**Kick-off: portable bicycle repair stand**

Home mechanics, race crews and mobile repairers want a folding stand that holds a bicycle by its seatpost with both wheels off the ground. They use it on workshop floors, grass and gravel, and carry it by car. We plan for 20,000 a year.

**What it must do**
- Hold bicycles of up to 35 kg, electric ones included, without tipping on level ground.
- Grip round seatposts of 27.2, 30.9, 31.6 and 34.9 mm without marking them. The clamp must open to at least 55 mm, so that a post can be laid in from the side.
- Hold the post's centreline at least 220 mm from the stand's main upright, so that the pedals turn freely.
- Set the clamp's centre at any height from 950 mm to 1,250 mm above the floor.
- Turn the bicycle through a full circle and hold it at steps of 15 degrees or less, against 70 N m about the clamp's turning axis when somebody hauls on a wheel or pedal.

**Size and handling**
- In use, the feet should stand on a circle of no more than 1.1 m.
- Folded, it must fit a space of 1,000 x 200 x 200 mm.
- Mass: 4.2 kg at most.
- One person sets it up or folds it in about a minute, without tools.

**Surroundings**
Rain, mud, chain oil and degreaser, from winter cold to a hot car.

**Who makes it**
We are a bicycle accessory firm with our own assembly, sawing, machining and press shop. Our usual suppliers cover welding, tube bending, forging, plastic and rubber moulding, sheet metal, casting, extrusion, cold heading, sintering, heat treatment, coating and standard hardware.

---

## What 35 kg does at arm's length

35 kg weighs 343 N. I design for 379 N, a tenth more. With the thickest post about 250 mm from the mast, the mast sees 379 x 0.250 = 95 N m. I take 80 N m for the twist about the arm, and 5 N m as a hard turn of a hand knob.

The 1,000 mm folded length and the 1,250 mm clamp height call for a telescopic mast. An arm that stayed out would make the head about 370 mm long over its knobs even with the jaws shut, so the arm must fold too.

## Choices weighed

| Question | Chosen | Alternative and why it loses |
|---|---|---|
| Feet | Three braced legs | Four legs on a 1.1 m circle put the tipping line 389 mm out, which is better. But they rock on gravel, and a fourth leg with its brace, foot and pivots adds about 0.5 kg, all the mass in hand. The tipping check below overturns this |
| Height lock | Cam lever on a split band | A pin in holes gives steps and leaves the tubes' play |
| Angle lock | Face teeth | Plain friction faces at 26.6 mm radius, with 4.2 kN and a coefficient of 0.2, hold 4,200 x 0.0266 x 0.2 = 22 N m |
| Jaw drive | Screw | A toggle needs resetting: the pads' gap is 9.5 mm on a 27.2 mm post and 19.3 mm on a 34.9 mm one |

## Three legs against a small circle

Three feet on a 1.1 m circle put the tipping line at 550/2 = 275 mm, plus about 14 mm for the feet's width. I estimate that flex carries the load out to 310 mm, past that line, so only the stand's own weight would keep it up. I therefore let the hub slide down to a stop tube, where the legs stand at 72 degrees from the mast. The feet are then on a 1,246 mm circle and the line is about 325 mm out.

Hub, leg and brace form the same linkage three times, so one movement spreads all the legs. Each brace lies beside its leg, so folding needs no slot in the leg. The price is a twist on the base collar, held by the tips of its three screws in the tube's wall.

## A mast that slides but does not rock

The outer tube is 40 x 1.4 mm and the inner one 35 x 1.5 mm. The inner tube's section modulus is 1,268 mm³, so 95,000/1,268 = 75 MPa nominal below the head, against 240 MPa yield for 6061-T6. The shims' 8 mm peg holes leave about 890 mm³, so up to 107 MPa there; the notch's peak has yet to be added. At full height 113.6 mm of the inner tube remains inside, guided by the collar's neck and two acetal shims.

The necks have 0.3 mm of play on their tubes. Closing that takes 0.3π = 0.94 mm at the band's ears. The cam gives 1.95 mm over 135 degrees, and the rest clamps. It stops 6 degrees past its peak, so it stays shut. Each band springs under a lip with 0.4 mm of room, or 0.28 mm once coated.

## One rear knob for turning and folding

A draw bolt pulls the arm into a cup, and the cup's 36 teeth into the clutch body. I estimate 4.2 kN from 5 N m, with a thrust bearing under the knob. The 45 degree flanks then hold 4,200 x 0.0266 = 112 N m without friction.

One turn back frees the cup by 1.5 mm, and the teeth overlap by 1.3 mm. After 14 mm, a little over nine turns, the arm clears the cup and swings down. Cheeks outside the arm and lugs inside its end carry the twist.

## Gripping four posts

The fixed jaw closes the arm's end. The moving jaw rides on a slide inside the arm, so the slide, not the screw, takes the bending. The M10 x 1.5 screw locks itself. I expect about 1.2 kN from 3 N m. The vee faces turn that into about 3.0 kN of total normal force, so 379 N needs a friction coefficient of 0.12. An oily post may give less: the proof-load test must include one, and the pads need a new face if it slides.

## Pieces, materials and processes

At 20,000 a year, moulds, dies and extrusion tools are justified.

| Pieces | Material | Process and what it asks |
|---|---|---|
| Mast tubes | 6061-T6 | Sawn drawn tube, drilled, anodised; holes square to the wall |
| Arm, slide | 6061-T6 | Extruded, sawn, milled, anodised; 0.3 mm running play |
| Legs | 6063-T6 | Extruded, sawn, drilled, anodised; even 1.6 mm wall |
| Stop tube | PVC | Sawn pipe |
| Braces | S235 steel | Blanked from 3 mm strip, powder coated; play for the coat |
| Hub, mast collar, clutch body, jaws, knobs, saddles, thumb nuts, spacers | PA6-GF30 | Injection moulded; draft and cored walls; clutch bore milled straight |
| Guide shims; dome cover | POM; PP | Injection moulded; thin even walls |
| Base collar, bands, levers, cup | A380 | Die cast, powder coated; 2 degrees of draft |
| Pads | NBR | Pressed; withstands oil |
| Feet, caps, top plug | Chloroprene (CR) | Pressed; stretched or squeezed into place. Oil swells it far less than EPDM |
| Draw bolt, lead screw, hinge pin | 23MnB4 | Cold headed, rolled or tapped threads, zinc plated |
| Pivot sleeves, barrel pins | C10C | Cold headed, drilled, tapped, zinc plated |
| Knob nut | 11SMnPb30 | Turned and knurled, zinc plated |
| Nut block | Sintered steel | Pressed to one outline, drilled, tapped, blackened |

Screws, studs, nuts, washers, the clip and the 51100 thrust bearing are bought. Exposed screws and studs have a zinc flake coat, except the hinge screw, which is zinc plated.

## Building from the foot up

1. Base collar, stop tube, hub and its band go on the outer tube, then legs and braces.
2. The inner tube goes in with its shims; mast collar, second band and cam locks follow.
3. Clutch body, bearing and cover are bolted through the inner tube.
4. The arm is built on the bench with jaws, slide and lead screw, and the draw bolt is pinned in.
5. The bolt passes through cup, body and mast. Washer, rear knob, stop screw, cap and top plug finish it.

## Check against the brief

| Target | Verdict |
|---|---|
| 35 kg without tipping | Missed at the worst place. With the hub on its stop and the weight under the clamp it holds by estimate: line 325 mm, load 310 mm. A weight 200 mm to one side lies sqrt(310² + 200²) = 369 mm out and can tip it between two legs. Part-spread, at 48 degrees, it tips at about 300 N with the arm between two legs. The stand must get four legs on a 1.1 m circle, whose line at 389 mm lies beyond those 369 mm, with one screw foot against rocking. The 20 mm between them rests on estimates, so a 35 kg bicycle hung at the worst place must prove it; leg length, stop and folded fit have to be worked out anew |
| 35 kg, strength | To be tested by proof load, with the mast lock's hold against slipping |
| Posts of 27.2 to 34.9 mm | Met: both extremes lie on the pads' flat faces; marking to be tested |
| 55 mm opening | Met: 65 mm |
| 220 mm from the upright | Met: with the thinnest post, 245 mm from its axis and 225 mm from the outer tube's face |
| 950 to 1,250 mm, any height | Met: about 827 to 1,395 mm, with the jaws' offset at its worst each way |
| Full circle, 15 degree steps | Steps met: 10 degrees; turning a heavy bicycle stays open, see the last weak spot |
| 70 N m | To be tested; by sum the teeth hold 112 N m. The arm's root and the pads' grip on the post pass on the same twist and need their own sums |
| 1.1 m foot circle | Missed: 1,246 mm in the working stance; the fourth leg cures this too |
| 1,000 x 200 x 200 mm folded | Met as drawn: about 890 mm long, 175 mm deep and under 120 mm wide, arm hanging between two legs; a fourth leg narrows that gap until jaw and front knob foul the hub and legs, so the arm must hang above the hub. With the mast drawn out about 95 mm for that, the length comes to about 985 mm, still to be proved on the drawing |
| 4.2 kg | Met as drawn: 3.5 kg is my design figure; the pieces add up to about 3.7 kg. A fourth leg makes it 4.2 kg, with nothing left for the screw foot, the catch and the thicker arm and jaw. At 72 degrees the 1.1 m circle lets all four legs be about 75 mm shorter, which frees some 0.14 kg; whether that is enough must be added up once they are drawn |
| One minute, no tools | No tools needed; time and lever force to be tested |
| Rain, mud, oil, heat and cold | To be tested, as must the feet's hold on grass and gravel |

I accept these weak spots, save where I name a change:
- The instructions ask for the full spread, and for the head to be turned until a heavy bicycle's weight lies over a leg. Words alone won't prevent a fall: a catch must keep the hub's lever from shutting unless the hub is folded or on its stop. Its form, and how it feels those two places, have still to be worked out.
- The arm's root and the throat of the moving jaw have little strength in hand. I expect contact edges in the arm to bed in. A break would drop the bicycle, so both must be thickened, by an amount that a stress sum and an overload test must settle.
- The base screws' tips enter the tube's wall by only about 1 mm. This stays open: a sum of the braces' twist must show that they hold, or the collar needs a deeper key.
- Closing on a post takes 10 to 12 turns of the front knob from just wide enough, and up to 37 from fully open.
- The user must carry the bicycle's weight while changing its angle. At 35 kg, with one hand on the knob, I can't accept that: the cup must be made to turn under load, or the brief must allow a helper, which I have yet to ask.

I haven't drawn these changes yet; the model that follows still stands on three legs. I won't release it without the fourth leg and its screw foot, a passed tipping test, the lever's catch, the stronger arm and jaw, a base collar shown to hold the braces' twist, and either a cup that turns under load or a brief that allows a helper.

design.py (build123d, millimetres) builds the pieces and their assembly, and ends with product, the parts list, where each made piece names the folder of its shop programs. Its other words: bodies: what moves as one, the first standing still; joins: how the copies of a body hold; joints: a tree, each at 0 in the pose drawn; after: joints that move first; holds_by: the pair that keeps a setting, or hand, or load; lifted: off the floor for this move; stops: copies that meet at the end of a range; loops: pins that close a linkage; couples: gears, screws, belts and cables; order: each copy with the way it comes from, and how far; show: about six seconds of the product at work; carries: the load of its use; yearly: how many are made in a year; spec: the ratings, loads, sizes and flows of such a product; turn: leaves its place by turning. Part 1 of 2:

FILE: design.py
"""Folding tripod bicycle repair stand."""

from math import acos, asin, cos, degrees, radians, sin, sqrt, tan

from build123d import *


DRAFT = 0.6  # moulded walls
CAST_DRAFT = 2  # die-cast walls
PLAY = 0.3  # between sliding pieces
STRETCH = 0.03  # rubber pieces grip by this share of their size
PITCH = {4: 0.7, 5: 0.8, 6: 1, 10: 1.5}  # metric coarse threads

# Tripod
LEG_WAYS = (270, 30, 150)
LEG_ANGLE = 48  # from the mast, partly spread; for work the hub is pushed down onto the stop tube
LEG_W, LEG_FLAT, LEG_CROWN, LEG_HOLLOW = 37, 21, 6.5, 3.5
LEG_HEEL = 9.4  # from the pivots' line to the rounded edges of the hollow
LEG_REACH, LEG_KNEE = 613, 263  # from the hub pivot: foot end, brace pivot
FOOT_LEN, FOOT_ROUND = 23, 2
BRACE_LEN, BRACE_W, BRACE_T = 297, 18, 3
SPACER_D, SPACER_T = 18, 4.5
PIVOT_R, PIVOT_HOLE = 41, 7.6
SLEEVE_HEAD_D, SLEEVE_HEAD_H, SLEEVE_KEY, SLEEVE_KEY_DEPTH = 11, 3, 3, 2
SLEEVE_D, SLEEVE_LEN, SLEEVE_TAP = PIVOT_HOLE - 0.2, LEG_W + SPACER_T + BRACE_T + 2 * PLAY, 13
FORK_W, FORK_GAP, FORK_R, FORK_TOE_R = 45, LEG_W + 2 * PLAY, 58, 52.5
FORK_ARCH, FORK_SPRING = 17.5, 9.5  # the arch's middle and sides clear the leg from folded to fully spread
HUB_R = 23.5
HUB_BOTTOM, HUB_PARTING, HUB_GRIP, HUB_SHOULDER = -18, 19.5, 42.5, 47  # heights from the leg pivots
HOOD_Z, HOOD_ANGLE, HOOD_T, HOOD_BLEND, HOOD_ROUND = 36, 22, 3.5, 8, 4
BASE_R, BASE_HALF, BASE_LIP, BASE_SEAT_D, BASE_MOUTH_D = 23, 13, 3, 40.1, 37.6  # the mast passes through the lip
TRUNNION_D, TRUNNION_END, PEG_HOLE = 10, 27.1, 6.2  # the braces turn on these; their screws' tips peg the tube, flush inside
STOP_D, STOP_WALL, STOP_LEN = 45, 2, 108
LEG_WALL, LEG_TAIL, FOOT_WALL, FOOT_FLOOR = 1.6, 8, 2.5, 4

# Mast
OUTER_D, OUTER_LEN, INNER_D = 40, 692, 35
MAST_OUT, MAST_TOP = 24, 81  # how far it is drawn out, tube above the head's axis
OUTER_WALL, INNER_WALL, INNER_LEN, MAST_TRAVEL = 1.4, 1.5, 865, 605
SHIM_T, SHIM_LEN, SHIM_ARC, SHIM_PEG_D, SHIM_PEGS = 0.95, 112, 85, 8, (-40, 40)  # at full height their length stays in the outer tube
COLLAR_R, WINDOW_W, WINDOW_H = 24, 26, 4
COLLAR_SEAT, COLLAR_SHOULDER = 14, 17.5  # heights from its stud
PLUG_RIM, PLUG_LEN = 1.5, 10

# Cam locks
NECK_R, NECK_SLIT = 22, 2.5
LIP_R, LIP_H, LIP_LAND = 22.8, 2, 0.5  # keeps the band on its neck
LIP_ROOM = 0.4  # between band and lip, so that the powder-coated band clicks in
BAND_R, BAND_H, BAND_SLIT = 25.5, 21.5, 4
STUD_R, STUD_LEN, STUD_HOLE, EAR, EAR_D, EAR_PLATE = 30, 58, 6.6, 13.5, 13, 3.5
EAR_POCKET = (8, 4)  # cores out the collar's ears
LOBE_R = 9
THROW, OVER_CENTRE = 1.2, 6  # the cam's eccentricity, and degrees past its peak when shut
LEVER_T, LEVER_FORK, SHORT_H, BARREL_D, BARREL_HOLE = 4.5, 6.6, 14, 9.8, 10
SADDLE_D, SADDLE_T, SADDLE_SEAT_R, SADDLE_LIP = 17, 3, 10.5, 2
THUMB_D, THUMB_NECK, THUMB_LEN, THUMB_FLOOR = 21, 4.5, 13, 6
FLUTES, FLUTE_R, FLUTE_DEPTH = 8, 2.5, 1.3  # finger grip on the thumb nuts
HUB_EARS, BAND_EARS, COLLAR_EARS = 210, 197, 100  # which way each pair of ears points

# Head: lengths along the arm, from the mast's axis
BODY_R, BODY_HALF, BODY_WALL, BODY_SLEEVE_R, BODY_SLEEVE_HALF = 34.5, 23.5, 3, 22, 38
BODY_BORE = 35.15  # machined straight, so that its ends carry the bicycle's moment into the mast
RING_R, RING_WALL, JOURNAL_PLAY = 29, 4.5, 0.15  # the cup turns on this ring and locks on its toothed end
TEETH, TOOTH_FLANK, TOOTH_TIP, TOOTH_ROOT = 36, 45, 0.65, 0.85  # heights from the pitch plane
BODY_SCREW_Z, BODY_SCREW_HOLE, BOSS_D, TRAP_D, TRAP_LEN, WELL_D = 20, 5.3, 11, 13, 4.5, 9.5  # two M5 bolts through cover, body and mast
BODY_RIB_Z, BODY_RIB_T = 7, 2.2  # ribs that lead the draw bolt's force round the mast
DOME_LEN, DOME_WALL, DOME_MOUTH = 19.5, 2.2, 22
BEARING_D, BEARING_H, POCKET_WALL = 24, 9, 2.6  # thrust ball bearing 51100, in a pocket that the cover closes
SEAT_X, WASHER_T = 21.5, 2  # seats of the bearing, behind, and of the bolts' nuts, in front; washer ISO 7089 M10
SEAT_RELIEF, SEAT_RELIEF_Y = (11, 3.5), 9.3
CUP_R, CUP_GAP, CUP_PLATE, CHEEK_LEN = 34, 0.5, 4.5, 15
LUG_H, LUG_Z, LUG_ROUND, LUG_LEAD, LUG_CLEAR = 5, 9, 1.2, 0.8, 1  # two lugs on the cup enter the arm's end, and clear its corners as it folds
ARM_ROOT, PIN_X = 38.5, 57.5
LIFT, DRAW = 1.5, 14  # how far the cup comes forward to turn, and the arm to fold
PIN_D, PIN_HOLE, PIN_HEAD_D, PIN_HEAD_H, PIN_TAP = 9.8, 10, 17, 2.5, 14
PIN_KEY, PIN_KEY_DEPTH = 4, 3
ROD_D, ROD_PITCH, ROD_HOLE, ROD_TAP = 10, PITCH[10], 10.6, 12  # draw bolt and lead screw, M10
EYE_D, EYE_HALF, EYE_ROUND, DRAW_THREAD = 18, 9.5, 4, 36  # eye and hole as on a swing bolt DIN 444 M10
CORE_D, CORE_LEN, CORE_CHAMFER = 14, 10, 0.5  # the knurled steel in each knob
KNOB_R, KNOB_WAIST, KNOB_T, KNOB_WALL, KNOB_HUB_D, KNOB_HUB_LEN, KNOB_PROUD = 30, 23, 13, 2.8, 20, 17, 0.5
KNOB_SCALLOP, CAP_D, CAP_H, CAP_SEAT = 45, 28, 2.5, 17

# Clamp: heights from the arm's axis
ARM_END, ARM_H, ARM_ROUND, ARM_BEVEL = 222, 49, 8, (4, 10)
ARM_W, ARM_WALL, TRACK_W, SHELF_Z = 38, 2, 30, 1.2  # below the shelf the walls are thicker, to bear the cup's cheeks
RIB_Y, RIB_Z, RIB_T = 11.5, -14, 2
PORT_Y, PORT_D, PORT_SLIT = 12.5, 8.2, 2  # two open screw ports for the fixed jaw
SCREW_Z, JAW_Z = -11, 18.5
SLIDE_TOP, SLIDE_FLANGE = -3.5, 4.5
SLIDE_TAIL, SLIDE_END, SLIDE_VOID, SLOT_W, SLOT_END, SLOT_ROUND = 95, 288, (17, 10.8), 17.5, 181, 4.5
BLOCK_SCREWS = (128, 150)
BLOCK_W, BLOCK_FOOT, BLOCK_BOSS, BLOCK_END, BLOCK_CROWN = 16, 5.2, (137, 147), 5.5, 8.5
CLIP_GROOVE, CLIP_D, CLIP_T, CLIP_PLAY = 8, 16, 1, 0.6  # E-clip DIN 6799
JAW_GAP = 22.5  # between the pads' tips; seatposts of 27.2 to 34.9 lie in the vees
JAW_W, JAW_OPENING = 80, 65
VEE = ((0, 9), (13, 18), (14.5, 16), (4.5, 7))  # half a jaw: depth from its back, height from its middle
PAD_FACE = ((15.5, 19.5), (18.5, 16), (9.5, 4.5))
PAD_PEG_D, PAD_PEG_Y, BARB, BARB_LEN = 6, 28, 0.6, 2.3
SPIGOT_LEN, SPIGOT_WALL, JAW_SEAT, JAW_FIT = 25, 2.8, 3, 0.15  # the fixed jaw's plug, its wall under the screws, the jaws' play on the profiles
WING_RIB_Z, WING_RIB_T, WING_RIB_H = 7.5, 2.6, 6
CARRIER_FRONT, CARRIER_LEN, CARRIER_WALL = 255.5, 41, 4
CARRIER_W, THROAT_R = 39, 1.1  # the moving jaw's side walls carry the grip past the throat under its vee
CARRIER_SCREWS, CARRIER_SCREW_Z = (12, 25), -25.5  # two countersunk M4 draw the socket's floor up to the slide

# Places that follow from the sizes
LEAN = radians(LEG_ANGLE)
HUB_Z = (LEG_REACH + FOOT_FLOOR - FOOT_ROUND) * cos(LEAN) + (LEG_HEEL + FOOT_WALL - FOOT_ROUND) * sin(LEAN) + FOOT_ROUND
KNEE_R, KNEE_Z = PIVOT_R + LEG_KNEE * sin(LEAN), HUB_Z - LEG_KNEE * cos(LEAN)
BASE_Z = KNEE_Z - sqrt(BRACE_LEN**2 - KNEE_R**2)
BRACE_SIDE = LEG_W / 2 + SPACER_T + 0.1
OUTER_Z = BASE_Z - BASE_HALF + BASE_LIP
COLLAR_Z = OUTER_Z + OUTER_LEN - COLLAR_SEAT
NECK_H = BAND_H + LIP_ROOM + LIP_H
HEAD_Z = COLLAR_Z + COLLAR_SHOULDER + NECK_H + MAST_OUT + BODY_SLEEVE_HALF
INNER_Z = HEAD_Z + MAST_TOP - INNER_LEN
SHIM_Z = OUTER_Z + OUTER_LEN - (MAST_TRAVEL - MAST_OUT) - SHIM_LEN / 2
LOBE = Vector(STUD_R, EAR + SADDLE_T + LOBE_R)
CAM_PIVOT = LOBE + Vector(0, THROW).rotate(Axis.Z, OVER_CENTRE)
ARM_LEN, FLOOR_Z = ARM_END - ARM_ROOT, ARM_WALL - ARM_H / 2
JAW_DEPTH = PAD_FACE[1][0]
JAW_BACK = ARM_END + 2 * JAW_DEPTH + JAW_GAP
LEAD_HEAD = SLIDE_END + CARRIER_WALL + WASHER_T
LEAD_TIP = BLOCK_BOSS[0] - (JAW_OPENING - JAW_GAP)
LEAD_LEN, LEAD_GROOVE = LEAD_HEAD - LEAD_TIP, LEAD_HEAD - SLOT_END + CLIP_PLAY
LEAD_THREAD = LEAD_LEN - LEAD_GROOVE - 6
NUT_X = -SEAT_X - BEARING_H - WASHER_T
BOSS_OUT = SEAT_X + BEARING_H + PLAY - BODY_HALF
TEETH_X = ARM_ROOT - CUP_PLATE - TOOTH_ROOT
DRAW_LEN = PIN_X - NUT_X + CORE_LEN + DRAW
UP, DOWN = (Align.CENTER, Align.CENTER, Align.MIN), (Align.CENTER, Align.CENTER, Align.MAX)


def slope(length, angle=DRAFT):
    return length * tan(radians(angle))


def both_sides(half):
    """An outline from its upper half."""
    return [*half, *((u, -v) for u, v in reversed(half))]


def extrude_drafted(sketch, length, angle=DRAFT, both=False, mode=Mode.ADD):
    """Extrudes the last sketch so that it narrows away from its plane; a negative angle widens it."""
    plane = sketch.workplanes[0]
    pull = Plane(plane.origin, z_dir=plane.z_dir * length)
    prisms = extrude(amount=length, mode=Mode.PRIVATE).solids()
    solids = [p.draft([f for f in p.faces() if abs(f.normal_at().dot(pull.z_dir)) < 0.5], pull, angle) for p in prisms]
    add([s.fuse(s.mirror(plane)) if both else s for s in solids], mode=mode)


def turned(*points):
    """A solid about Z from its (radius, height) corners."""
    with BuildPart() as solid:
        with BuildSketch(Plane.XZ):
            Polygon(*points, align=None)
        revolve(axis=Axis.Z)
    return solid.part


# Tripod


def leg_section(grow=0):
    with BuildSketch() as section:
        with BuildLine():
            for side, bow in ((1, LEG_CROWN), (-1, LEG_HOLLOW)):
                ThreePointArc((-LEG_W / 2, side * LEG_FLAT / 2), (0, side * LEG_FLAT / 2 + bow), (LEG_W / 2, side * LEG_FLAT / 2))
                Line((side * LEG_W / 2, -LEG_FLAT / 2), (side * LEG_W / 2, LEG_FLAT / 2))
        make_face()
        fillet(section.vertices(), 2.5)
        if grow:
            offset(amount=grow)
    return section.sketch


def make_leg():
    with BuildPart() as leg:
        with BuildSketch(Plane.YZ.offset(-LEG_TAIL)):
            add(leg_section())
            add(leg_section(-LEG_WALL), mode=Mode.SUBTRACT)
        extrude(amount=LEG_TAIL + LEG_REACH)
        with Locations(Plane.XZ), Locations((0, 0), (LEG_KNEE, 0)):
            Hole(PIVOT_HOLE / 2)
    return leg.part


def make_foot():
    with BuildPart() as foot:
        extrude(leg_section(FOOT_WALL), FOOT_FLOOR, dir=(0, 0, 1))
        extrude(leg_section(FOOT_WALL), FOOT_LEN - FOOT_FLOOR, dir=(0, 0, -1))
        fillet(foot.edges().group_by(Axis.Z)[-1], FOOT_ROUND)
        extrude(leg_section(-STRETCH * LEG_W / 2), FOOT_LEN, dir=(0, 0, -1), mode=Mode.SUBTRACT)
    return foot.part


BRACE_HOLES = ((0, TRUNNION_D + PLAY), (BRACE_LEN, PIVOT_HOLE + 0.2))


def make_brace():
    with BuildPart() as brace:
        with BuildSketch():
            SlotCenterPoint((BRACE_LEN / 2, 0), (0, 0), BRACE_W)
            for x, d in BRACE_HOLES:
                with Locations((x, 0)):
                    Circle(d / 2, mode=Mode.SUBTRACT)
        extrude(amount=BRACE_T)
    return brace.part


def make_spacer():
    with BuildPart() as spacer:
        with BuildSketch() as sketch:
            Circle(SPACER_D / 2)
        extrude_drafted(sketch, SPACER_T, 1)
        with BuildSketch() as sketch:
            Circle(SPACER_D / 2 - 2)
            Circle(PIVOT_HOLE / 2 + 2, mode=Mode.SUBTRACT)
        extrude_drafted(sketch, SPACER_T - 2.5, 1, mode=Mode.SUBTRACT)
        Hole(PIVOT_HOLE / 2 + 0.1)
    return spacer.part


def domed_pin(d, length, head_d, head_h):
    """A shank along -Z under a domed head."""
    with BuildPart() as pin:
        with BuildSketch(Plane.XZ):
            with BuildLine():
                Polyline((head_d / 2, 0.8), (head_d / 2, 0), (d / 2, 0), (d / 2, 0.3 - length), (d / 2 - 0.3, -length), (0, -length), (0, head_h), (head_d / 5, head_h))
                TangentArc((head_d / 5, head_h), (head_d / 2, 0.8), tangent=(1, 0))
            make_face()
        revolve(axis=Axis.Z)
    return pin.part


def sleeve_bolt(d, length, head_d, head_h, key, key_depth, thread, thread_depth):
    """A domed pin with a hexagon socket in its head and a tapped hole in its end."""
    with BuildPart() as bolt:
        add(domed_pin(d, length, head_d, head_h))
        with BuildSketch(Plane.XY.offset(head_h)):
            RegularPolygon(key / 2, 6, major_radius=False)
        extrude(amount=-key_depth, mode=Mode.SUBTRACT)
        add(tapped(thread, thread_depth).moved(Location((0, 0, -length))), mode=Mode.SUBTRACT)
    return bolt.part


def make_pivot_sleeve():
    return sleeve_bolt(SLEEVE_D, SLEEVE_LEN, SLEEVE_HEAD_D, SLEEVE_HEAD_H, SLEEVE_KEY, SLEEVE_KEY_DEPTH, 5, SLEEVE_TAP)


def tapped(d, depth):
    """The room of a blind tapped hole along +Z, with the drill's run-out."""
    core, end = (d - PITCH[d]) / 2, depth + 3 * PITCH[d]
    return turned((0, 0), (d / 2, 0), (d / 2, depth), (core, depth), (core, end), (0, end + 0.6 * core))


def hood_z(r):
    return HOOD_Z - slope(r - HUB_R, HOOD_ANGLE)


def waist(r, bottom, narrowest, top, angle=DRAFT):
    """A moulded bore that is narrowest at one height and has draft from there."""
    return turned((0, bottom), (r + slope(narrowest - bottom, angle), bottom), (r, narrowest), (r + slope(top - narrowest, angle), top), (0, top))


def hub_bore():
    return waist((OUTER_D + PLAY) / 2, HUB_BOTTOM, HUB_SHOULDER + BAND_H / 2, HUB_SHOULDER + NECK_H)


def hooded_fork():
    """A third of the hub, still solid: a bell that blends into the neck, between two flat cheeks."""
    toe, brow, root = (FORK_TOE_R, HUB_BOTTOM), (FORK_R, hood_z(FORK_R)), (HUB_R, HOOD_Z)
    with BuildPart() as fork:
        with BuildSketch(Plane.XZ) as bell:
            Polygon((0, HUB_BOTTOM), toe, brow, root, (HUB_R - slope(HUB_SHOULDER - HOOD_Z), HUB_SHOULDER), (0, HUB_SHOULDER), align=None)
            for corner, radius in ((toe, HOOD_ROUND), (brow, HOOD_ROUND), (root, HOOD_BLEND)):
                fillet(bell.vertices().sort_by_distance(corner)[0], radius)
        revolve(axis=Axis.Z)
        with BuildSketch(Plane.XY.offset(HUB_PARTING)) as sketch:
            Rectangle(FORK_R + 2, FORK_W, align=(Align.MIN, Align.CENTER))
        extrude_drafted(sketch, 40, both=True, mode=Mode.INTERSECT)
        with BuildSketch():
            Polygon((0, 0), (FORK_R + 2, -slope(FORK_R + 2, 60)), (FORK_R + 2, slope(FORK_R + 2, 60)), align=None)
        extrude(amount=FORK_R, both=True, mode=Mode.INTERSECT)
        fillet([e for e in fork.edges() if abs(e.center().Y) > FORK_GAP / 2 and e.center().X > FORK_W / 3 and abs(e.center().Z - HUB_PARTING) > 0.1], 2)
    return fork.part


def fork_pocket():
    side, inner, outer, lean = FORK_GAP / 2 + 1, HUB_R - 0.5, FORK_R - 4, slope(HUB_PARTING - HUB_BOTTOM)
    with BuildPart() as pocket:
        add(turned((inner, HUB_BOTTOM), (outer + lean, HUB_BOTTOM), (outer, hood_z(outer) - HOOD_T), (inner + slope(HOOD_Z - HUB_BOTTOM), HOOD_Z - HOOD_T)), rotation=(0, 0, 180))
        with BuildSketch(Plane.YZ.offset(PIVOT_R)):  # the arch over the leg
            with BuildLine():
                ThreePointArc((-side, FORK_SPRING), (0, FORK_ARCH), (side, FORK_SPRING))
                Polyline((side, FORK_SPRING), (side, HUB_BOTTOM), (-side, HUB_BOTTOM), (-side, FORK_SPRING))
            make_face()
        extrude(amount=FORK_R, dir=(1, 0, 0))
        with BuildSketch(Plane.XY.offset(HUB_BOTTOM)) as sketch:
            Rectangle(FORK_R + 8, FORK_GAP + 2 * slope(-HUB_BOTTOM), align=(Align.MIN, Align.CENTER))
        extrude_drafted(sketch, 60, mode=Mode.INTERSECT)
    return pocket.part


def neck_slits(bottom, ways):
    with BuildPart() as slits:
        with BuildSketch(Plane.XY.offset(bottom)) as sketch:
            for way in ways:
                with PolarLocations(NECK_R, 1, way):
                    Rectangle(12, NECK_SLIT)
        extrude_drafted(sketch, 30, -DRAFT)
    return slits.part


def make_hub(drilled=True):
    with BuildPart() as hub:
        add(neck(HUB_SHOULDER))
        for way in LEG_WAYS:
            add(hooded_fork() - fork_pocket(), rotation=(0, 0, way))
        add(hub_bore(), mode=Mode.SUBTRACT)
        add(neck_slits(HUB_GRIP, [way + 60 for way in LEG_WAYS]), mode=Mode.SUBTRACT)
        if drilled:
            with PolarLocations(PIVOT_R, 3, LEG_WAYS[0]):
                Cylinder(PIVOT_HOLE / 2, FORK_W + 2, rotation=(90, 0, 0), mode=Mode.SUBTRACT)
    return hub.part


def base_seat(machined=True):
    lip, r = BASE_LIP - BASE_HALF, BASE_SEAT_D / 2 - (0 if machined else 0.25)
    floor_r = r - (0 if machined else slope(BASE_HALF - lip, CAST_DRAFT))
    return turned((0, -BASE_HALF), (BASE_MOUTH_D / 2, -BASE_HALF), (BASE_MOUTH_D / 2 + slope(BASE_LIP, CAST_DRAFT), lip), (floor_r, lip), (r, BASE_HALF), (0, BASE_HALF))


def make_base_collar(machined=True):
    r, stock = TRUNNION_D / 2, 0 if machined else 0.5
    with BuildPart() as collar:
        with BuildSketch() as sketch:
            Circle(BASE_R)
        extrude_drafted(sketch, BASE_HALF, CAST_DRAFT, both=True)
        fillet(collar.edges().sort_by(Axis.Z)[0], 2.5)
        with PolarLocations(TRUNNION_END, 3, LEG_WAYS[0] + 90), Locations(Plane.YZ):
            add(turned((0, -TRUNNION_D), (r, -TRUNNION_D), (r, stock), (0, 2 * stock)))
            if machined:
                Hole(3, TRUNNION_D)
        add(base_seat(machined), mode=Mode.SUBTRACT)
    return collar.part


def tube(d, wall, length):
    with BuildPart() as piece:
        Cylinder(d / 2, length, align=UP)
        Hole(d / 2 - wall)
    return piece.part


def make_stop_tube():
    return tube(STOP_D, STOP_WALL, STOP_LEN)


# Mast

OUTER_HOLES = [(BASE_Z - OUTER_Z, way + 90, PEG_HOLE) for way in LEG_WAYS]  # height, direction, diameter
INNER_HOLES = [
    *((INNER_LEN - MAST_TOP, way, ROD_HOLE) for way in (0, 180)),
    *((INNER_LEN - MAST_TOP + z, way, BODY_SCREW_HOLE) for z in (-BODY_SCREW_Z, BODY_SCREW_Z) for way in (0, 180)),
    *((SHIM_Z - INNER_Z + z, way, SHIM_PEG_D) for z in SHIM_PEGS for way in (0, 180)),
]


def drilled_tube(d, wall, length, holes):
    with BuildPart() as piece:
        add(tube(d, wall, length))
        for z, way, hole in holes:
            with Locations(Location((0, 0, z), (0, 0, way))), Locations(Plane.YZ):
                Cylinder(hole / 2, d, align=UP, mode=Mode.SUBTRACT)
    return piece.part

def make_outer_tube():
    return drilled_tube(OUTER_D, OUTER_WALL, OUTER_LEN, OUTER_HOLES)


def make_inner_tube():
    return drilled_tube(INNER_D, INNER_WALL, INNER_LEN, INNER_HOLES)


SHIM_EDGE = INNER_D / 2 * cos(radians(SHIM_ARC))


def make_guide_shim():
    with BuildPart() as shim:
        with BuildSketch():
            Circle(INNER_D / 2 + SHIM_T)
            Circle(INNER_D / 2, mode=Mode.SUBTRACT)
            with Locations((SHIM_EDGE, 0)):
                Rectangle(INNER_D, OUTER_D, align=(Align.MIN, Align.CENTER), mode=Mode.INTERSECT)
        extrude(amount=SHIM_LEN / 2, both=True)
        with Locations(Plane.YZ.offset(INNER_D / 2 - INNER_WALL)), Locations(*((0, z) for z in SHIM_PEGS)):
            Cylinder(SHIM_PEG_D / 2 - 0.05, INNER_WALL + 0.3, align=UP)
    return shim.part

def make_top_plug():
    r = (INNER_D / 2 - INNER_WALL) * (1 + STRETCH)
    with BuildPart() as plug:
        add(turned((0, PLUG_RIM), (INNER_D / 2 - 1, PLUG_RIM), (INNER_D / 2, 0.6), (INNER_D / 2, 0), (r, 0), (r, 3 - PLUG_LEN), (r - 1, -PLUG_LEN), (r - 3, -PLUG_LEN), (r - 3.2, -PLUG_RIM), (0, -PLUG_RIM)))
    return plug.part


# Cam locks: the ears point along +X, the stud lies along Y and the lever is on the +Y side


def eared_ring(outer_r, above, angle):
    """A solid ring with two ears, still without bore and slit."""
    low_r, step_r, top_r = (outer_r - slope(z, angle) for z in (BAND_H / 2, above - 6.5, above))
    with BuildPart() as ring:
        with BuildSketch() as sketch:
            Rectangle(STUD_R + BAND_H / 2 + 1, BAND_SLIT + 2 * EAR_PLATE, align=(Align.MIN, Align.CENTER))
        extrude_drafted(sketch, BAND_H, angle, both=True)
        with BuildSketch(Plane.XZ):
            SlotCenterPoint((STUD_R / 2, 0), (0, 0), BAND_H)
        extrude(amount=EAR, both=True, mode=Mode.INTERSECT)
        with BuildSketch(Plane.XZ):
            SlotCenterPoint((STUD_R / 2, 0), (0, 0), EAR_D)
        extrude(amount=EAR, both=True)
        add(turned((0, -BAND_H / 2), (low_r - 0.7, -BAND_H / 2), (low_r, 0.7 - BAND_H / 2), (outer_r, 0), (step_r, above - 6.5), (step_r - 0.4, above - 6.5), (top_r - 0.4, above - 0.5), (top_r - 0.9, above), (0, above)))
    return ring.part


def stud_hole(angle):
    return Pos(STUD_R, 0) * Rot(90, 0, 0) * waist(STUD_HOLE / 2, -EAR, 0, EAR, angle)


def slit_and_stud_hole(angle):
    with BuildPart() as room:
        with BuildSketch() as sketch:
            Rectangle(2 * STUD_R, BAND_SLIT, align=(Align.MIN, Align.CENTER))
        extrude_drafted(sketch, 45, -angle, both=True)
        add(stud_hole(angle))
    return room.part


def band_seat(bottom, room=0):
    """A band's bore, with draft toward both faces; on a neck it runs on through the room above the band."""
    return waist(NECK_R, bottom, bottom + BAND_H / 2, bottom + BAND_H + room, CAST_DRAFT)


def neck(bottom):
    """The seat that a band grips, under a lip that it springs over."""
    lip = bottom + BAND_H + LIP_ROOM
    return band_seat(bottom, LIP_ROOM) + turned((0, lip), (LIP_R, lip), (LIP_R, lip + LIP_LAND), (NECK_R + 0.1, lip + LIP_H), (0, lip + LIP_H))


def make_clamp_band():
    with BuildPart() as band:
        add(eared_ring(BAND_R, BAND_H / 2, CAST_DRAFT))
        add(band_seat(-BAND_H / 2), mode=Mode.SUBTRACT)
        add(slit_and_stud_hole(CAST_DRAFT), mode=Mode.SUBTRACT)
    return band.part


def collar_bore():
    """The socket fits the tube at its floor; the short lever draws its slit mouth shut."""
    socket = turned((0, -BAND_H / 2), (OUTER_D / 2 + slope(COLLAR_SEAT + BAND_H / 2), -BAND_H / 2), (OUTER_D / 2, COLLAR_SEAT), (0, COLLAR_SEAT))
    return socket + waist((INNER_D + PLAY) / 2, COLLAR_SEAT, COLLAR_SHOULDER + BAND_H / 2, COLLAR_SHOULDER + NECK_H)


def collar_window():
    with BuildPart() as window:
        with BuildSketch(Plane.YZ.offset(-10)) as sketch:
            SlotOverall(WINDOW_W, WINDOW_H)
        extrude_drafted(sketch, -2 * COLLAR_R, -1)
    return window.part


def ear_pocket():
    with BuildPart() as pocket:
        with BuildSketch(Plane.XZ.offset(-BAND_SLIT / 2 - EAR_PLATE)) as sketch:
            with Locations((STUD_R, 0)):
                RectangleRounded(*EAR_POCKET, 1.5, align=(Align.MAX, Align.CENTER))
        extrude_drafted(sketch, BAND_SLIT / 2 + EAR_PLATE - EAR, -DRAFT)
    return pocket.part


def make_mast_collar():
    with BuildPart() as collar:
        add(eared_ring(COLLAR_R, COLLAR_SHOULDER, DRAFT))
        add(neck(COLLAR_SHOULDER))
        add(collar_bore(), mode=Mode.SUBTRACT)
        add(slit_and_stud_hole(DRAFT), mode=Mode.SUBTRACT)
        add(neck_slits(COLLAR_SHOULDER, (90, 180, 270)), mode=Mode.SUBTRACT)
        add([collar_window(), ear_pocket(), ear_pocket().mirror(Plane.XZ)], mode=Mode.SUBTRACT)
    return collar.part


def lever_fork():
    """The gap for the stud, about the lever's pivot."""
    with BuildPart() as gap:
        with BuildSketch(Plane.YZ.offset(-3.05)) as sketch:
            Rectangle(30, LEVER_FORK)
        extrude_drafted(sketch, 40, -CAST_DRAFT)
    return gap.part


def cam_lever(height, band_r, hug_to, kick_r, kick, tip_round):
    start = LOBE.get_angle(Vector(1, 0)) + degrees(acos((band_r + LEVER_T - LOBE_R) / LOBE.length))
    lobe = [LOBE + Vector(LOBE_R, 0).rotate(Axis.Z, angle) for angle in (start, -90, start + degrees(acos(1 - LEVER_T / LOBE_R)))]
    with BuildPart() as lever:
        with BuildSketch(Plane(origin=-CAM_PIVOT)) as sketch:
            with BuildLine():
                hug = CenterArc((0, 0), band_r, start, hug_to - start)
                back = CenterArc((0, 0), band_r + LEVER_T, start, hug_to - start)
                tip = Line(JernArc(hug @ 1, hug % 1, kick_r + LEVER_T, -kick) @ 1, JernArc(back @ 1, back % 1, kick_r, -kick) @ 1)
                Line(back @ 0, lobe[0])
                ThreePointArc(*lobe)
                Line(lobe[2], hug @ 0)
            make_face()
        extrude_drafted(sketch, height / 2 + 1, CAST_DRAFT, both=True)
        with BuildSketch(Plane.XZ):
            with Locations(((tip @ 0).X + 1.5 - CAM_PIVOT.X, 0)):
                RectangleRounded(100, height, tip_round, align=(Align.MIN, Align.CENTER))
        extrude(amount=30, both=True, mode=Mode.INTERSECT)
        add(lever_fork(), mode=Mode.SUBTRACT)
        Hole(BARREL_HOLE / 2)
    return lever.part


def make_cam_lever():
    return cam_lever(BAND_H, BAND_R, 122, 27, 48, 10)


def make_short_lever():
    return cam_lever(SHORT_H, COLLAR_R, 104, 10, 60, 2)


def barrel_pin(length):
    with BuildPart() as pin:
        Cylinder(BARREL_D / 2, length)
        chamfer(pin.edges().filter_by(GeomType.CIRCLE), 0.5)
        Cylinder(3, BARREL_D + 1, rotation=(90, 0, 0), mode=Mode.SUBTRACT)
    return pin.part


def make_barrel_pin():
    return barrel_pin(BAND_H)


def make_short_barrel_pin():
    return barrel_pin(SHORT_H)


def make_saddle():
    """The cam's seat; two lips straddle the ear and keep it from turning."""
    with BuildPart() as saddle:
        with BuildSketch() as sketch:
            Circle(SADDLE_D / 2)
        extrude_drafted(sketch, SADDLE_T + 2.2, 1)
        with BuildSketch():
            Circle(SADDLE_D / 2)
            Rectangle(SADDLE_D, EAR_D + PLAY, mode=Mode.SUBTRACT)
        extrude(amount=-SADDLE_LIP)
        with BuildSketch(Plane.XZ) as sketch:
            with Locations((0, SADDLE_T + SADDLE_SEAT_R)):
                Circle(SADDLE_SEAT_R)
        extrude_drafted(sketch, SADDLE_D, CAST_DRAFT, both=True, mode=Mode.SUBTRACT)
        Hole(STUD_HOLE / 2)
    return saddle.part


def make_thumb_nut():
    with BuildPart() as nut:
        add(turned((0, 0), (EAR_D / 2, 0), (EAR_D / 2 + 0.2, THUMB_NECK), (THUMB_D / 2, THUMB_NECK), (THUMB_D / 2 - 0.3, THUMB_LEN), (0, THUMB_LEN)))
        fillet(nut.edges().sort_by(Axis.Z)[-1], 3)
        with BuildSketch(Plane.XY.offset(THUMB_NECK)) as sketch:
            with PolarLocations(THUMB_D / 2 + FLUTE_R - FLUTE_DEPTH, FLUTES, 180 / FLUTES):
                Circle(FLUTE_R)
        extrude_drafted(sketch, THUMB_LEN, -1, mode=Mode.SUBTRACT)
        with BuildSketch(Plane.XY.offset(THUMB_FLOOR)) as sketch:
            RegularPolygon(5.05, 6, major_radius=False)  # nut ISO 4032 M6
        extrude_drafted(sketch, THUMB_LEN, -DRAFT, mode=Mode.SUBTRACT)
        Hole(STUD_HOLE / 2)
    return nut.part


# Head: the arm's axis is X

BODY_SCREWS = [(0, -BODY_SCREW_Z), (0, BODY_SCREW_Z)]


def about_x(*points):
    """A solid about X from its (radius, length) corners."""
    return turned(*points).moved(Rotation(0, 90, 0))


def face_teeth(inner, phase):
    """Radial teeth about X that point along +X; their pitch plane is x = 0."""
    outer, half = RING_R + 2, 90 / TEETH
    with BuildPart() as teeth:
        for height, flank in ((TOOTH_TIP, TOOTH_FLANK), (-TOOTH_ROOT, -TOOTH_FLANK)):
            with BuildSketch(Plane.YZ) as sketch:
                with PolarLocations(0, TEETH, phase):
                    Polygon(*both_sides([(r, slope(r, half)) for r in (outer, inner)]), align=None)
            extrude_drafted(sketch, height, flank)
    return teeth.part


def journal_r(x):
    return RING_R - slope(x - BODY_HALF, CAST_DRAFT)


def body_coring():
    """The rooms of the clutch body: one from the rear, and one inside and one outside the ring from the front."""
    inner, web, tip = BODY_R - BODY_WALL - 0.3, 7, TEETH_X + TOOTH_TIP
    mouth, sleeve = RING_R - RING_WALL, INNER_D / 2 + BODY_WALL + 0.3
    with BuildPart() as rooms:
        add(about_x((0, -BODY_HALF), (inner, -BODY_HALF), (inner - slope(BODY_HALF + web), web), (0, web)))
        with BuildSketch(Plane.YZ) as sketch:
            Rectangle(2 * sleeve, 2 * BODY_R)
        extrude_drafted(sketch, web, -DRAFT, mode=Mode.SUBTRACT)
        add(about_x((0, web + BODY_WALL), (mouth - 0.25, web + BODY_WALL), (mouth, tip), (0, tip)))
        add(about_x((RING_R + 0.15, web + BODY_WALL), (inner + 0.1, web + BODY_WALL), (inner + 0.25, BODY_HALF), (RING_R, BODY_HALF)))
        Cylinder(sleeve, 2 * BODY_R, mode=Mode.SUBTRACT)
        with BuildSketch(Plane.YZ.offset(-BODY_HALF)) as sketch:
            with Locations((0, -BODY_RIB_Z), (0, BODY_RIB_Z)):
                Rectangle(2 * BODY_R, BODY_RIB_T)
        extrude_drafted(sketch, BODY_HALF + web, -DRAFT, mode=Mode.SUBTRACT)
    return rooms.part


def body_bore(machined=True):
    if machined:
        return Cylinder(BODY_BORE / 2, 2 * BODY_SLEEVE_HALF, mode=Mode.PRIVATE)
    return waist(BODY_BORE / 2 - 0.45, -BODY_SLEEVE_HALF, 0, BODY_SLEEVE_HALF)


def make_clutch_body(machined=True):
    end_r, root, tip, pocket = BODY_R - 0.4, TEETH_X - TOOTH_ROOT, TEETH_X + TOOTH_TIP, (BEARING_D + PLAY) / 2
    with BuildPart() as body:
        add(about_x((0, -BODY_HALF), (end_r, -BODY_HALF), (BODY_R, 0), (end_r, BODY_HALF), (RING_R, BODY_HALF), (journal_r(root), root), (0, root)))
        add(face_teeth(RING_R - RING_WALL - 1.5, 0).moved(Location((TEETH_X, 0, 0))) & about_x((0, root), (journal_r(root), root), (journal_r(tip) - 0.3, tip), (0, tip)))
        add(body_coring(), mode=Mode.SUBTRACT)
        with BuildPart() as sleeve_ends:
            Cylinder(BODY_SLEEVE_R, 2 * BODY_SLEEVE_HALF)
            chamfer(sleeve_ends.edges().filter_by(GeomType.CIRCLE), 1)
            Cylinder(BODY_R - 1.5, 2 * BODY_HALF, rotation=(0, 90, 0), mode=Mode.SUBTRACT)
        with BuildSketch(Plane.YZ.offset(-BODY_HALF - BOSS_OUT)) as sketch:  # bearing pocket and bolt bosses
            Circle(pocket + POCKET_WALL)
            with Locations(*BODY_SCREWS):
                Circle(BOSS_D / 2)
        extrude_drafted(sketch, BODY_HALF, -DRAFT)
        with BuildSketch(Plane.YZ.offset(SEAT_X + TRAP_LEN)) as sketch:  # nut traps
            with Locations(*BODY_SCREWS):
                Circle(TRAP_D / 2)
        extrude_drafted(sketch, -BODY_HALF / 2, -DRAFT)
        with BuildSketch(Plane.YZ.offset(SEAT_X)) as sketch:
            with Locations(*BODY_SCREWS):
                RegularPolygon(4.05, 6, major_radius=False)  # nut ISO 7040 M5
        extrude_drafted(sketch, TRAP_LEN, -DRAFT, mode=Mode.SUBTRACT)
        with BuildSketch(Plane.YZ.offset(-SEAT_X)) as sketch:
            Circle(pocket)
        extrude_drafted(sketch, -BODY_HALF, -DRAFT, mode=Mode.SUBTRACT)
        with BuildSketch(Plane.YZ.offset(-SEAT_X)) as sketch:  # cores out the pocket's floor beside the mast
            with GridLocations(2 * SEAT_RELIEF_Y, 0, 2, 1):
                SlotOverall(*SEAT_RELIEF, rotation=90)
        extrude_drafted(sketch, BODY_WALL, mode=Mode.SUBTRACT)
        add(body_bore(machined), mode=Mode.SUBTRACT)
        for side in (1, -1):
            with BuildSketch(Plane.YZ.offset(side * INNER_D / 3)) as sketch:
                Circle((ROD_D + PLAY) / 2)
                with Locations(*BODY_SCREWS):
                    Circle(BODY_SCREW_HOLE / 2)
            extrude_drafted(sketch, side * BODY_HALF, -DRAFT, mode=Mode.SUBTRACT)
    return body.part


def dome_solid(wall):
    """The dome, filled, at this depth under its skin."""
    r = BODY_R - 0.4
    with BuildPart() as solid:
        with BuildSketch():
            with BuildLine():
                skin = Spline((0, r - wall), (0.35 * wall - 8, r - 1.6 - wall), (0.8 * wall - 15, r - 8.5 - 0.7 * wall), (wall - DOME_LEN, DOME_MOUTH / 2 + 2), tangents=((-1, -0.03), (-0.15, -1)))
                Polyline(skin @ 1, (wall - DOME_LEN, 0), (0, 0), skin @ 0)
            make_face()
        revolve(axis=Axis.X)
    return solid.part


WELL_FLOOR = BOSS_OUT + DOME_WALL


def make_dome_cover():
    with BuildPart() as room:
        add(dome_solid(DOME_WALL))
        with BuildSketch(Plane.YZ.offset(-BOSS_OUT)) as sketch:
            Circle(DOME_MOUTH / 2 + 3)  # keeps the bearing in its pocket
            with Locations(*BODY_SCREWS):
                Circle(WELL_D / 2 + 1.6)
        extrude_drafted(sketch, -DOME_LEN, -DRAFT, mode=Mode.SUBTRACT)
    with BuildPart() as dome:
        add(dome_solid(0))
        add(room.part, mode=Mode.SUBTRACT)
        with BuildSketch(Plane.YZ.offset(-WELL_FLOOR)) as sketch:  # wells for the screws, behind the knob
            with Locations(*BODY_SCREWS):
                Circle(WELL_D / 2)
        extrude_drafted(sketch, -DOME_LEN, -DRAFT, mode=Mode.SUBTRACT)
        with BuildSketch(Plane.YZ.offset(-BOSS_OUT)) as sketch:
            Circle(DOME_MOUTH / 2)
            with Locations(*BODY_SCREWS):
                Circle(2.75)
        extrude_drafted(sketch, -DOME_LEN, -DRAFT, mode=Mode.SUBTRACT)
    return dome.part


def cup_cheeks():
    base, gap = ARM_H / 2 - 0.5, ARM_W / 2 + 0.3
    with BuildPart() as cheeks:
        add(about_x((0, 0), (CUP_R - 2.5, 0), (CUP_R - 5.5, CHEEK_LEN / 2), (gap + 5.5, CHEEK_LEN), (0, CHEEK_LEN)))
        with BuildSketch(Plane.XZ):
            with BuildLine():
                ThreePointArc((0, -base), (CHEEK_LEN, 0), (0, base))
                Line((0, base), (0, -base))
            make_face()
        extrude(amount=CUP_R, both=True, mode=Mode.INTERSECT)
        with BuildSketch(Plane.YZ) as sketch:
            Rectangle(2 * gap, 2 * CUP_R)
        extrude_drafted(sketch, CHEEK_LEN, -CAST_DRAFT, mode=Mode.SUBTRACT)
        with BuildSketch(Plane.YZ.offset(PIN_X - ARM_ROOT - PIN_HEAD_D / 2 - 0.5)) as sketch:  # room for the hinge pin's heads
            RectangleRounded(ARM_W + 2 * PIN_HEAD_H, PIN_HEAD_D - 1, 1.5)
        extrude_drafted(sketch, CHEEK_LEN, -CAST_DRAFT, mode=Mode.SUBTRACT)
        with BuildSketch(Plane.YZ.offset(0.5)) as sketch:  # flutes
            for middle in (0, 180):
                with PolarLocations(gap + 9.6, 1, middle):
                    RectangleRounded(10, 9, 1.5)
                with PolarLocations(gap + 12.6, 2, middle - 25, 100):
                    RectangleRounded(10, 6, 1.5)
        extrude_drafted(sketch, CHEEK_LEN, -CAST_DRAFT, mode=Mode.SUBTRACT)
    return cheeks.part


def cup_lugs():
    """They fit the arm's open end above and below the draw bolt, and keep it square under the bicycle's torque."""
    pin, rib = PIN_X - ARM_ROOT, RIB_Z - RIB_T / 2 - PLAY
    with BuildPart() as lugs:
        with BuildSketch(Plane.YZ) as sketch:
            add(slide_outline(-LUG_ROUND))
            offset(amount=LUG_ROUND)
            add(spigot_outline(PLAY, LUG_ROUND))
            with Locations((0, rib)):
                Rectangle(ARM_W, LUG_Z - rib, align=(Align.CENTER, Align.MIN), mode=Mode.SUBTRACT)
            fillet(sketch.vertices().filter_by_position(Axis.Y, rib - 0.1, LUG_Z + 0.1), LUG_ROUND)
        extrude_drafted(sketch, LUG_H, CAST_DRAFT)
        chamfer(lugs.edges().group_by(Axis.X)[-1], LUG_LEAD)
        with Locations((pin + DRAW, 0, 0)):  # the sweep of the arm's corners
            Cylinder(Vector(pin, ARM_H / 2).length + LUG_CLEAR, ARM_W, rotation=(90, 0, 0), mode=Mode.SUBTRACT)
    return lugs.part


CUP_RIM = BODY_HALF + CUP_GAP - ARM_ROOT


def make_clutch_cup():
    mouth, floor = (journal_r(ARM_ROOT + x) + JOURNAL_PLAY for x in (CUP_RIM + 0.7, -CUP_PLATE))
    with BuildPart() as cup:
        add(about_x((mouth, CUP_RIM + 0.7), (mouth + 0.7, CUP_RIM), (CUP_R, CUP_RIM), (CUP_R - 0.4, -0.6), (CUP_R - 1, 0), (ROD_HOLE / 2 + 0.4, 0), (ROD_HOLE / 2, -CUP_PLATE), (floor, -CUP_PLATE)))
        add(face_teeth(RING_R - RING_WALL - 0.5, 180 / TEETH).moved(Location((TEETH_X - ARM_ROOT, 0, 0), (0, 0, 180))))
        add([cup_cheeks(), cup_lugs()])
    return cup.part


def make_draw_bolt():
    with BuildPart() as bolt:
        Cylinder(EYE_D / 2, 2 * EYE_HALF)
        fillet(bolt.edges().sort_by(Axis.Z)[-1], EYE_ROUND)
        Cylinder(ROD_D / 2, DRAW_LEN, align=DOWN)
        Cylinder(PIN_HOLE / 2, EYE_D + 1, rotation=(90, 0, 0), mode=Mode.SUBTRACT)
        add(tapped(6, ROD_TAP).moved(Location((0, 0, -DRAW_LEN))), mode=Mode.SUBTRACT)
    return bolt.part


PIN_LEN = ARM_W + 0.1


def make_hinge_pin():
    return sleeve_bolt(PIN_D, PIN_LEN, PIN_HEAD_D, PIN_HEAD_H, PIN_KEY, PIN_KEY_DEPTH, 6, PIN_TAP)


def make_knob_nut():
    with BuildPart() as nut:
        Cylinder(CORE_D / 2, CORE_LEN, align=UP)
        chamfer(nut.edges().filter_by(GeomType.CIRCLE), CORE_CHAMFER)
        Hole(ROD_D / 2)
    return nut.part


def knob_outline(inset=0):
    with BuildSketch() as outline:
        Circle(KNOB_R - inset)
        with PolarLocations(KNOB_WAIST + KNOB_SCALLOP, 3, 60):
            Circle(KNOB_SCALLOP + inset, mode=Mode.SUBTRACT)
        fillet(outline.vertices(), 9 - inset)
    return outline.sketch


KNOB_TOP = KNOB_HUB_LEN + KNOB_T


def make_knob():
    hub, seat = KNOB_HUB_D / 2, CORE_LEN - KNOB_PROUD
    with BuildPart() as knob:
        with BuildSketch(Plane.XY.offset(KNOB_HUB_LEN)) as sketch:
            add(knob_outline())
        extrude_drafted(sketch, KNOB_T, 3)
        fillet(knob.edges().group_by(Axis.Z)[-1], 2.5)
        with BuildSketch(Plane.XY.offset(KNOB_HUB_LEN)) as sketch:
            add(knob_outline(KNOB_WALL))
        extrude_drafted(sketch, KNOB_T - KNOB_WALL, 3, mode=Mode.SUBTRACT)
        add(turned((0, 0), (hub - 0.2, 0), (hub, KNOB_HUB_LEN), (hub + 1.5, KNOB_HUB_LEN + 4), (hub + 1.6, KNOB_TOP - 1), (0, KNOB_TOP - 1)))
        add(turned((0, 0), (CORE_D / 2, 0), (CORE_D / 2, seat - CORE_CHAMFER), (CORE_D / 2 - CORE_CHAMFER, seat), (CORE_D / 2 - 0.3, KNOB_TOP - 6), (CAP_SEAT / 2 - slope(6), KNOB_TOP - 6), (CAP_SEAT / 2, KNOB_TOP), (0, KNOB_TOP)), mode=Mode.SUBTRACT)
    return knob.part


def make_knob_cap():
    r = CAP_SEAT / 2 * (1 + STRETCH)
    with BuildPart() as cap:
        with BuildSketch(Plane.XZ):
            with BuildLine():
                TangentArc((0, CAP_H), (CAP_D / 2, 0.8), tangent=(1, 0))
                Polyline((CAP_D / 2, 0.8), (CAP_D / 2, 0), (r, 0), (r - slope(4.5), -4.5), (r - 0.6, -5.5), (r - 2, -5.5), (r - 2.2, 0), (0, 0.4), (0, CAP_H))
            make_face()
        revolve(axis=Axis.Z)
    return cap.part

# Clamp


def arm_outline(inset=0, width=ARM_W):
    w, h = width / 2, ARM_H / 2
    with BuildSketch() as outline:
        Polygon((w, h), (-w, h), (-w, ARM_BEVEL[1] - h), (ARM_BEVEL[0] - w, -h), (w - ARM_BEVEL[0], -h), (w, ARM_BEVEL[1] - h), align=None)
        fillet(outline.vertices().group_by(Axis.Y)[-1], ARM_ROUND)
        fillet(outline.vertices().group_by(Axis.Y)[0], 3)
        if inset:
            offset(amount=-inset, kind=Kind.INTERSECTION)
    return outline.sketch


def track_outline(inset=0):
    """The room that the slide runs in."""
    return arm_outline(ARM_WALL + inset, TRACK_W + 2 * ARM_WALL)


PORTS = [(-PORT_Y, JAW_Z), (PORT_Y, JAW_Z)]

def arm_section():
    with BuildSketch() as section:
        add(arm_outline())
        add(track_outline(), mode=Mode.SUBTRACT)
        with BuildSketch(mode=Mode.SUBTRACT):
            add(arm_outline(ARM_WALL))
            with Locations((0, SHELF_Z)):
                Rectangle(ARM_W, ARM_H, align=(Align.CENTER, Align.MIN), mode=Mode.INTERSECT)
        with Locations((0, RIB_Z)), GridLocations(2 * RIB_Y + 4.5, 0, 2, 1):  # ribs that hold the slide down
            RectangleRounded(4.5, RIB_T, 0.5)
        with Locations((0, SHELF_Z - RIB_T / 2)), GridLocations(TRACK_W + 2, 0, 2, 1):  # shelves under the fixed jaw's plug
            RectangleRounded(4, RIB_T, 0.5)
        with Locations((0, JAW_Z + 2)), GridLocations(2 * PORT_Y + 4, 0, 2, 1):  # bosses in the upper corners
            RectangleRounded(PORT_D + 4, PORT_D + 4, PORT_D / 2)
        add(arm_outline(), mode=Mode.INTERSECT)
        with Locations(*(Location(port, way) for port, way in zip(PORTS, (-45, -135)))):
            Circle((5 - PITCH[5]) / 2, mode=Mode.SUBTRACT)
            Rectangle(PORT_D, PORT_SLIT, align=(Align.MIN, Align.CENTER), mode=Mode.SUBTRACT)
    return section.sketch


RELIEF_W, PORT_TAP = ROD_D + 1, 20
RELIEF_END = PIN_X - ARM_ROOT + ROD_D / 2


def make_arm():
    with BuildPart() as arm:
        extrude(Plane.YZ * arm_section(), ARM_LEN, dir=(1, 0, 0))
        with BuildSketch(Plane.XY.offset(-ARM_H / 2)):  # the draw bolt passes here when the arm is folded
            SlotOverall(2 * RELIEF_END, RELIEF_W)
        extrude(amount=ARM_WALL, mode=Mode.SUBTRACT)
        with Locations(Plane.XZ), Locations((PIN_X - ARM_ROOT, 0)):
            Hole(PIN_HOLE / 2)
        with Locations(*((x - ARM_ROOT, 0, -ARM_H / 2) for x in BLOCK_SCREWS)):
            Cylinder(2.75, ARM_WALL, align=UP, mode=Mode.SUBTRACT)
        with Locations(Plane.YZ.offset(ARM_LEN)), Locations(*PORTS):
            Cylinder(2.5, PORT_TAP, align=DOWN, mode=Mode.SUBTRACT)
    return arm.part


def slide_outline(grow=0):
    with BuildSketch() as outline:
        add(track_outline(PLAY - grow))
        with Locations((0, SLIDE_TOP)):
            Rectangle(ARM_W, ARM_H, align=(Align.CENTER, Align.MAX), mode=Mode.INTERSECT)
        fillet(outline.vertices().group_by(Axis.Y)[-1], 2)
    return outline.sketch


def slide_section():
    low, high = RIB_Z - RIB_T / 2 - PLAY, SLIDE_TOP - SLIDE_FLANGE
    with BuildSketch() as section:
        add(slide_outline())
        with Locations((RIB_Y - PLAY + 4, (low + high) / 2), (PLAY - RIB_Y - 4, (low + high) / 2)):
            RectangleRounded(8, high - low, 0.5, mode=Mode.SUBTRACT)
        with Locations((0, SCREW_Z)):
            RectangleRounded(*SLIDE_VOID, 3, mode=Mode.SUBTRACT)
    return section.sketch


def make_slide():
    with BuildPart() as slide:
        extrude(Plane.YZ * slide_section(), SLIDE_END - SLIDE_TAIL, dir=(1, 0, 0))
        with BuildSketch():  # the forked tail straddles the nut block
            RectangleRounded(2 * (SLOT_END - SLIDE_TAIL), SLOT_W, SLOT_ROUND)
        extrude(amount=-ARM_H, mode=Mode.SUBTRACT)
        with Locations(*((CARRIER_FRONT - SLIDE_TAIL + x, 0, SCREW_Z) for x in CARRIER_SCREWS)):
            Cylinder(2, ARM_H, align=DOWN, mode=Mode.SUBTRACT)
    return slide.part


def make_nut_block(drilled=True):
    first, last, top = BLOCK_SCREWS[0] - BLOCK_END, BLOCK_SCREWS[1] + BLOCK_END, SCREW_Z - FLOOR_Z + BLOCK_CROWN
    with BuildPart() as block:
        with BuildSketch(Plane.XZ.shift_origin((-BLOCK_BOSS[0], 0, 0))) as outline:
            Polygon((first, 0), (last, 0), (last, BLOCK_FOOT), (BLOCK_BOSS[1], BLOCK_FOOT), (BLOCK_BOSS[1], top), (BLOCK_BOSS[0], top), (BLOCK_BOSS[0], BLOCK_FOOT), (first, BLOCK_FOOT), align=None)
            fillet(outline.vertices(), 0.3)
        extrude(amount=BLOCK_W / 2, both=True)
        if drilled:
            with Locations(Plane.YZ), Locations((0, SCREW_Z - FLOOR_Z)):
                Hole(ROD_D / 2)
            with Locations(*((x - BLOCK_BOSS[0], 0) for x in BLOCK_SCREWS)):
                Cylinder(2.5, BLOCK_FOOT + 0.3, align=UP, mode=Mode.SUBTRACT)
    return block.part


def make_lead_screw():
    with BuildPart() as screw:
        Cylinder(CORE_D / 2, CORE_LEN, align=UP)
        chamfer(screw.edges().sort_by(Axis.Z)[-1], CORE_CHAMFER)
        Cylinder(ROD_D / 2, LEAD_LEN, align=DOWN)
        add(tube(ROD_D + 2, (ROD_D + 2 - CLIP_GROOVE) / 2, CLIP_T + 0.05).moved(Location((0, 0, -LEAD_GROOVE - CLIP_T - 0.05))), mode=Mode.SUBTRACT)
        add(tapped(6, ROD_TAP).moved(Location((0, 0, -LEAD_LEN))), mode=Mode.SUBTRACT)
    return screw.part


def vee(outline):
    """A jaw-wide bar of this section, opening toward +X."""
    with BuildPart() as bar:
        with BuildSketch(Plane.XZ):
            Polygon(*outline, align=None)
        extrude(amount=JAW_W / 2, both=True)
    return bar.part


def barb_rooms():
    with BuildPart() as rooms:
        with Locations(Plane.YZ), Locations((-PAD_PEG_Y, 0), (PAD_PEG_Y, 0)):
            Cylinder(PAD_PEG_D / 2 + BARB + 0.4, BARB_LEN, align=UP)
    return rooms.part


def vee_plate():
    with BuildPart() as plate:
        add(vee([*VEE, *((x, -z) for x, z in reversed(VEE))]))
        with BuildSketch(Plane.YZ) as sketch:
            Rectangle(JAW_W, JAW_W)
        extrude_drafted(sketch, JAW_DEPTH, mode=Mode.INTERSECT)
        with Locations(Plane.YZ), Locations((-PAD_PEG_Y, 0), (PAD_PEG_Y, 0)):
            Hole(PAD_PEG_D / 2)
        add(barb_rooms(), mode=Mode.SUBTRACT)
    return plate.part


def make_pad():
    r = PAD_PEG_D / 2
    with BuildPart() as pad:
        add(vee(both_sides([*reversed(VEE[1:]), *PAD_FACE])))
        fillet([e for e in pad.edges().filter_by(Axis.Y) if e.center().X > VEE[2][0] or abs(e.center().Z) < VEE[3][1] - 1], 1.5)
        with Locations(Plane.YZ), Locations((-PAD_PEG_Y, 0), (PAD_PEG_Y, 0)):
            add(turned((0, 0), (r - 0.4, 0), (r + BARB, BARB_LEN - 0.5), (r + BARB, BARB_LEN), (r, BARB_LEN), (r, VEE[3][0]), (0, VEE[3][0])))
        with Locations(Plane.YZ.offset(VEE[3][0])), Locations((-PORT_Y, 0), (PORT_Y, 0)):  # room for the jaw screws' heads
            Cylinder(5, 1.5, align=UP, mode=Mode.SUBTRACT)
    return pad.part


def spigot_outline(inset, corner=0.8):
    """The arm's room above the shelves and between the ports."""
    side, roof = ARM_W / 2 - ARM_WALL - inset, ARM_H / 2 - ARM_WALL - inset
    tongue, shoulder = PORT_Y - PORT_D / 2 - inset, JAW_Z - PORT_D / 2 - inset
    half = [(side, SHELF_Z + inset), (side, shoulder), (tongue, shoulder), (tongue, roof)]
    with BuildSketch() as outline:
        Polygon(*half, *((-y, z) for y, z in reversed(half)), align=None)
        fillet(outline.vertices(), corner)
    return outline.sketch


def make_fixed_jaw():
    with BuildPart() as jaw:
        with BuildSketch(Plane(origin=(VEE[1][0], 0, -JAW_Z), x_dir=(0, 1, 0), z_dir=(1, 0, 0))) as sketch:  # a hollow plug in the arm
            add(spigot_outline(JAW_FIT - slope(VEE[1][0])))
            add(spigot_outline(SPIGOT_WALL + JAW_FIT), mode=Mode.SUBTRACT)
        extrude_drafted(sketch, -VEE[1][0] - SPIGOT_LEN)
        add(vee(both_sides([*VEE[:2], (JAW_DEPTH, VEE[1][1])])), mode=Mode.SUBTRACT)
        add(vee_plate())
        with BuildSketch(Plane.YZ) as sketch:  # ribs behind the wings, round the arm's end
            with Locations((0, -WING_RIB_Z), (0, WING_RIB_Z)):
                Rectangle(JAW_W, WING_RIB_T)
            with Locations((0, -JAW_Z)):
                add(arm_outline(-JAW_FIT), mode=Mode.SUBTRACT)
        extrude_drafted(sketch, -WING_RIB_H)
        with Locations(Plane.YZ.offset(VEE[3][0])), Locations((-PORT_Y, 0), (PORT_Y, 0)):
            CounterBoreHole(2.75, 5, VEE[3][0] - JAW_SEAT, VEE[3][0])
    return jaw.part


CARRIER_BACK, SOCKET_DEPTH = JAW_BACK - CARRIER_FRONT, SLIDE_END - CARRIER_FRONT
VEE_TIP = CARRIER_BACK - VEE[1][0]
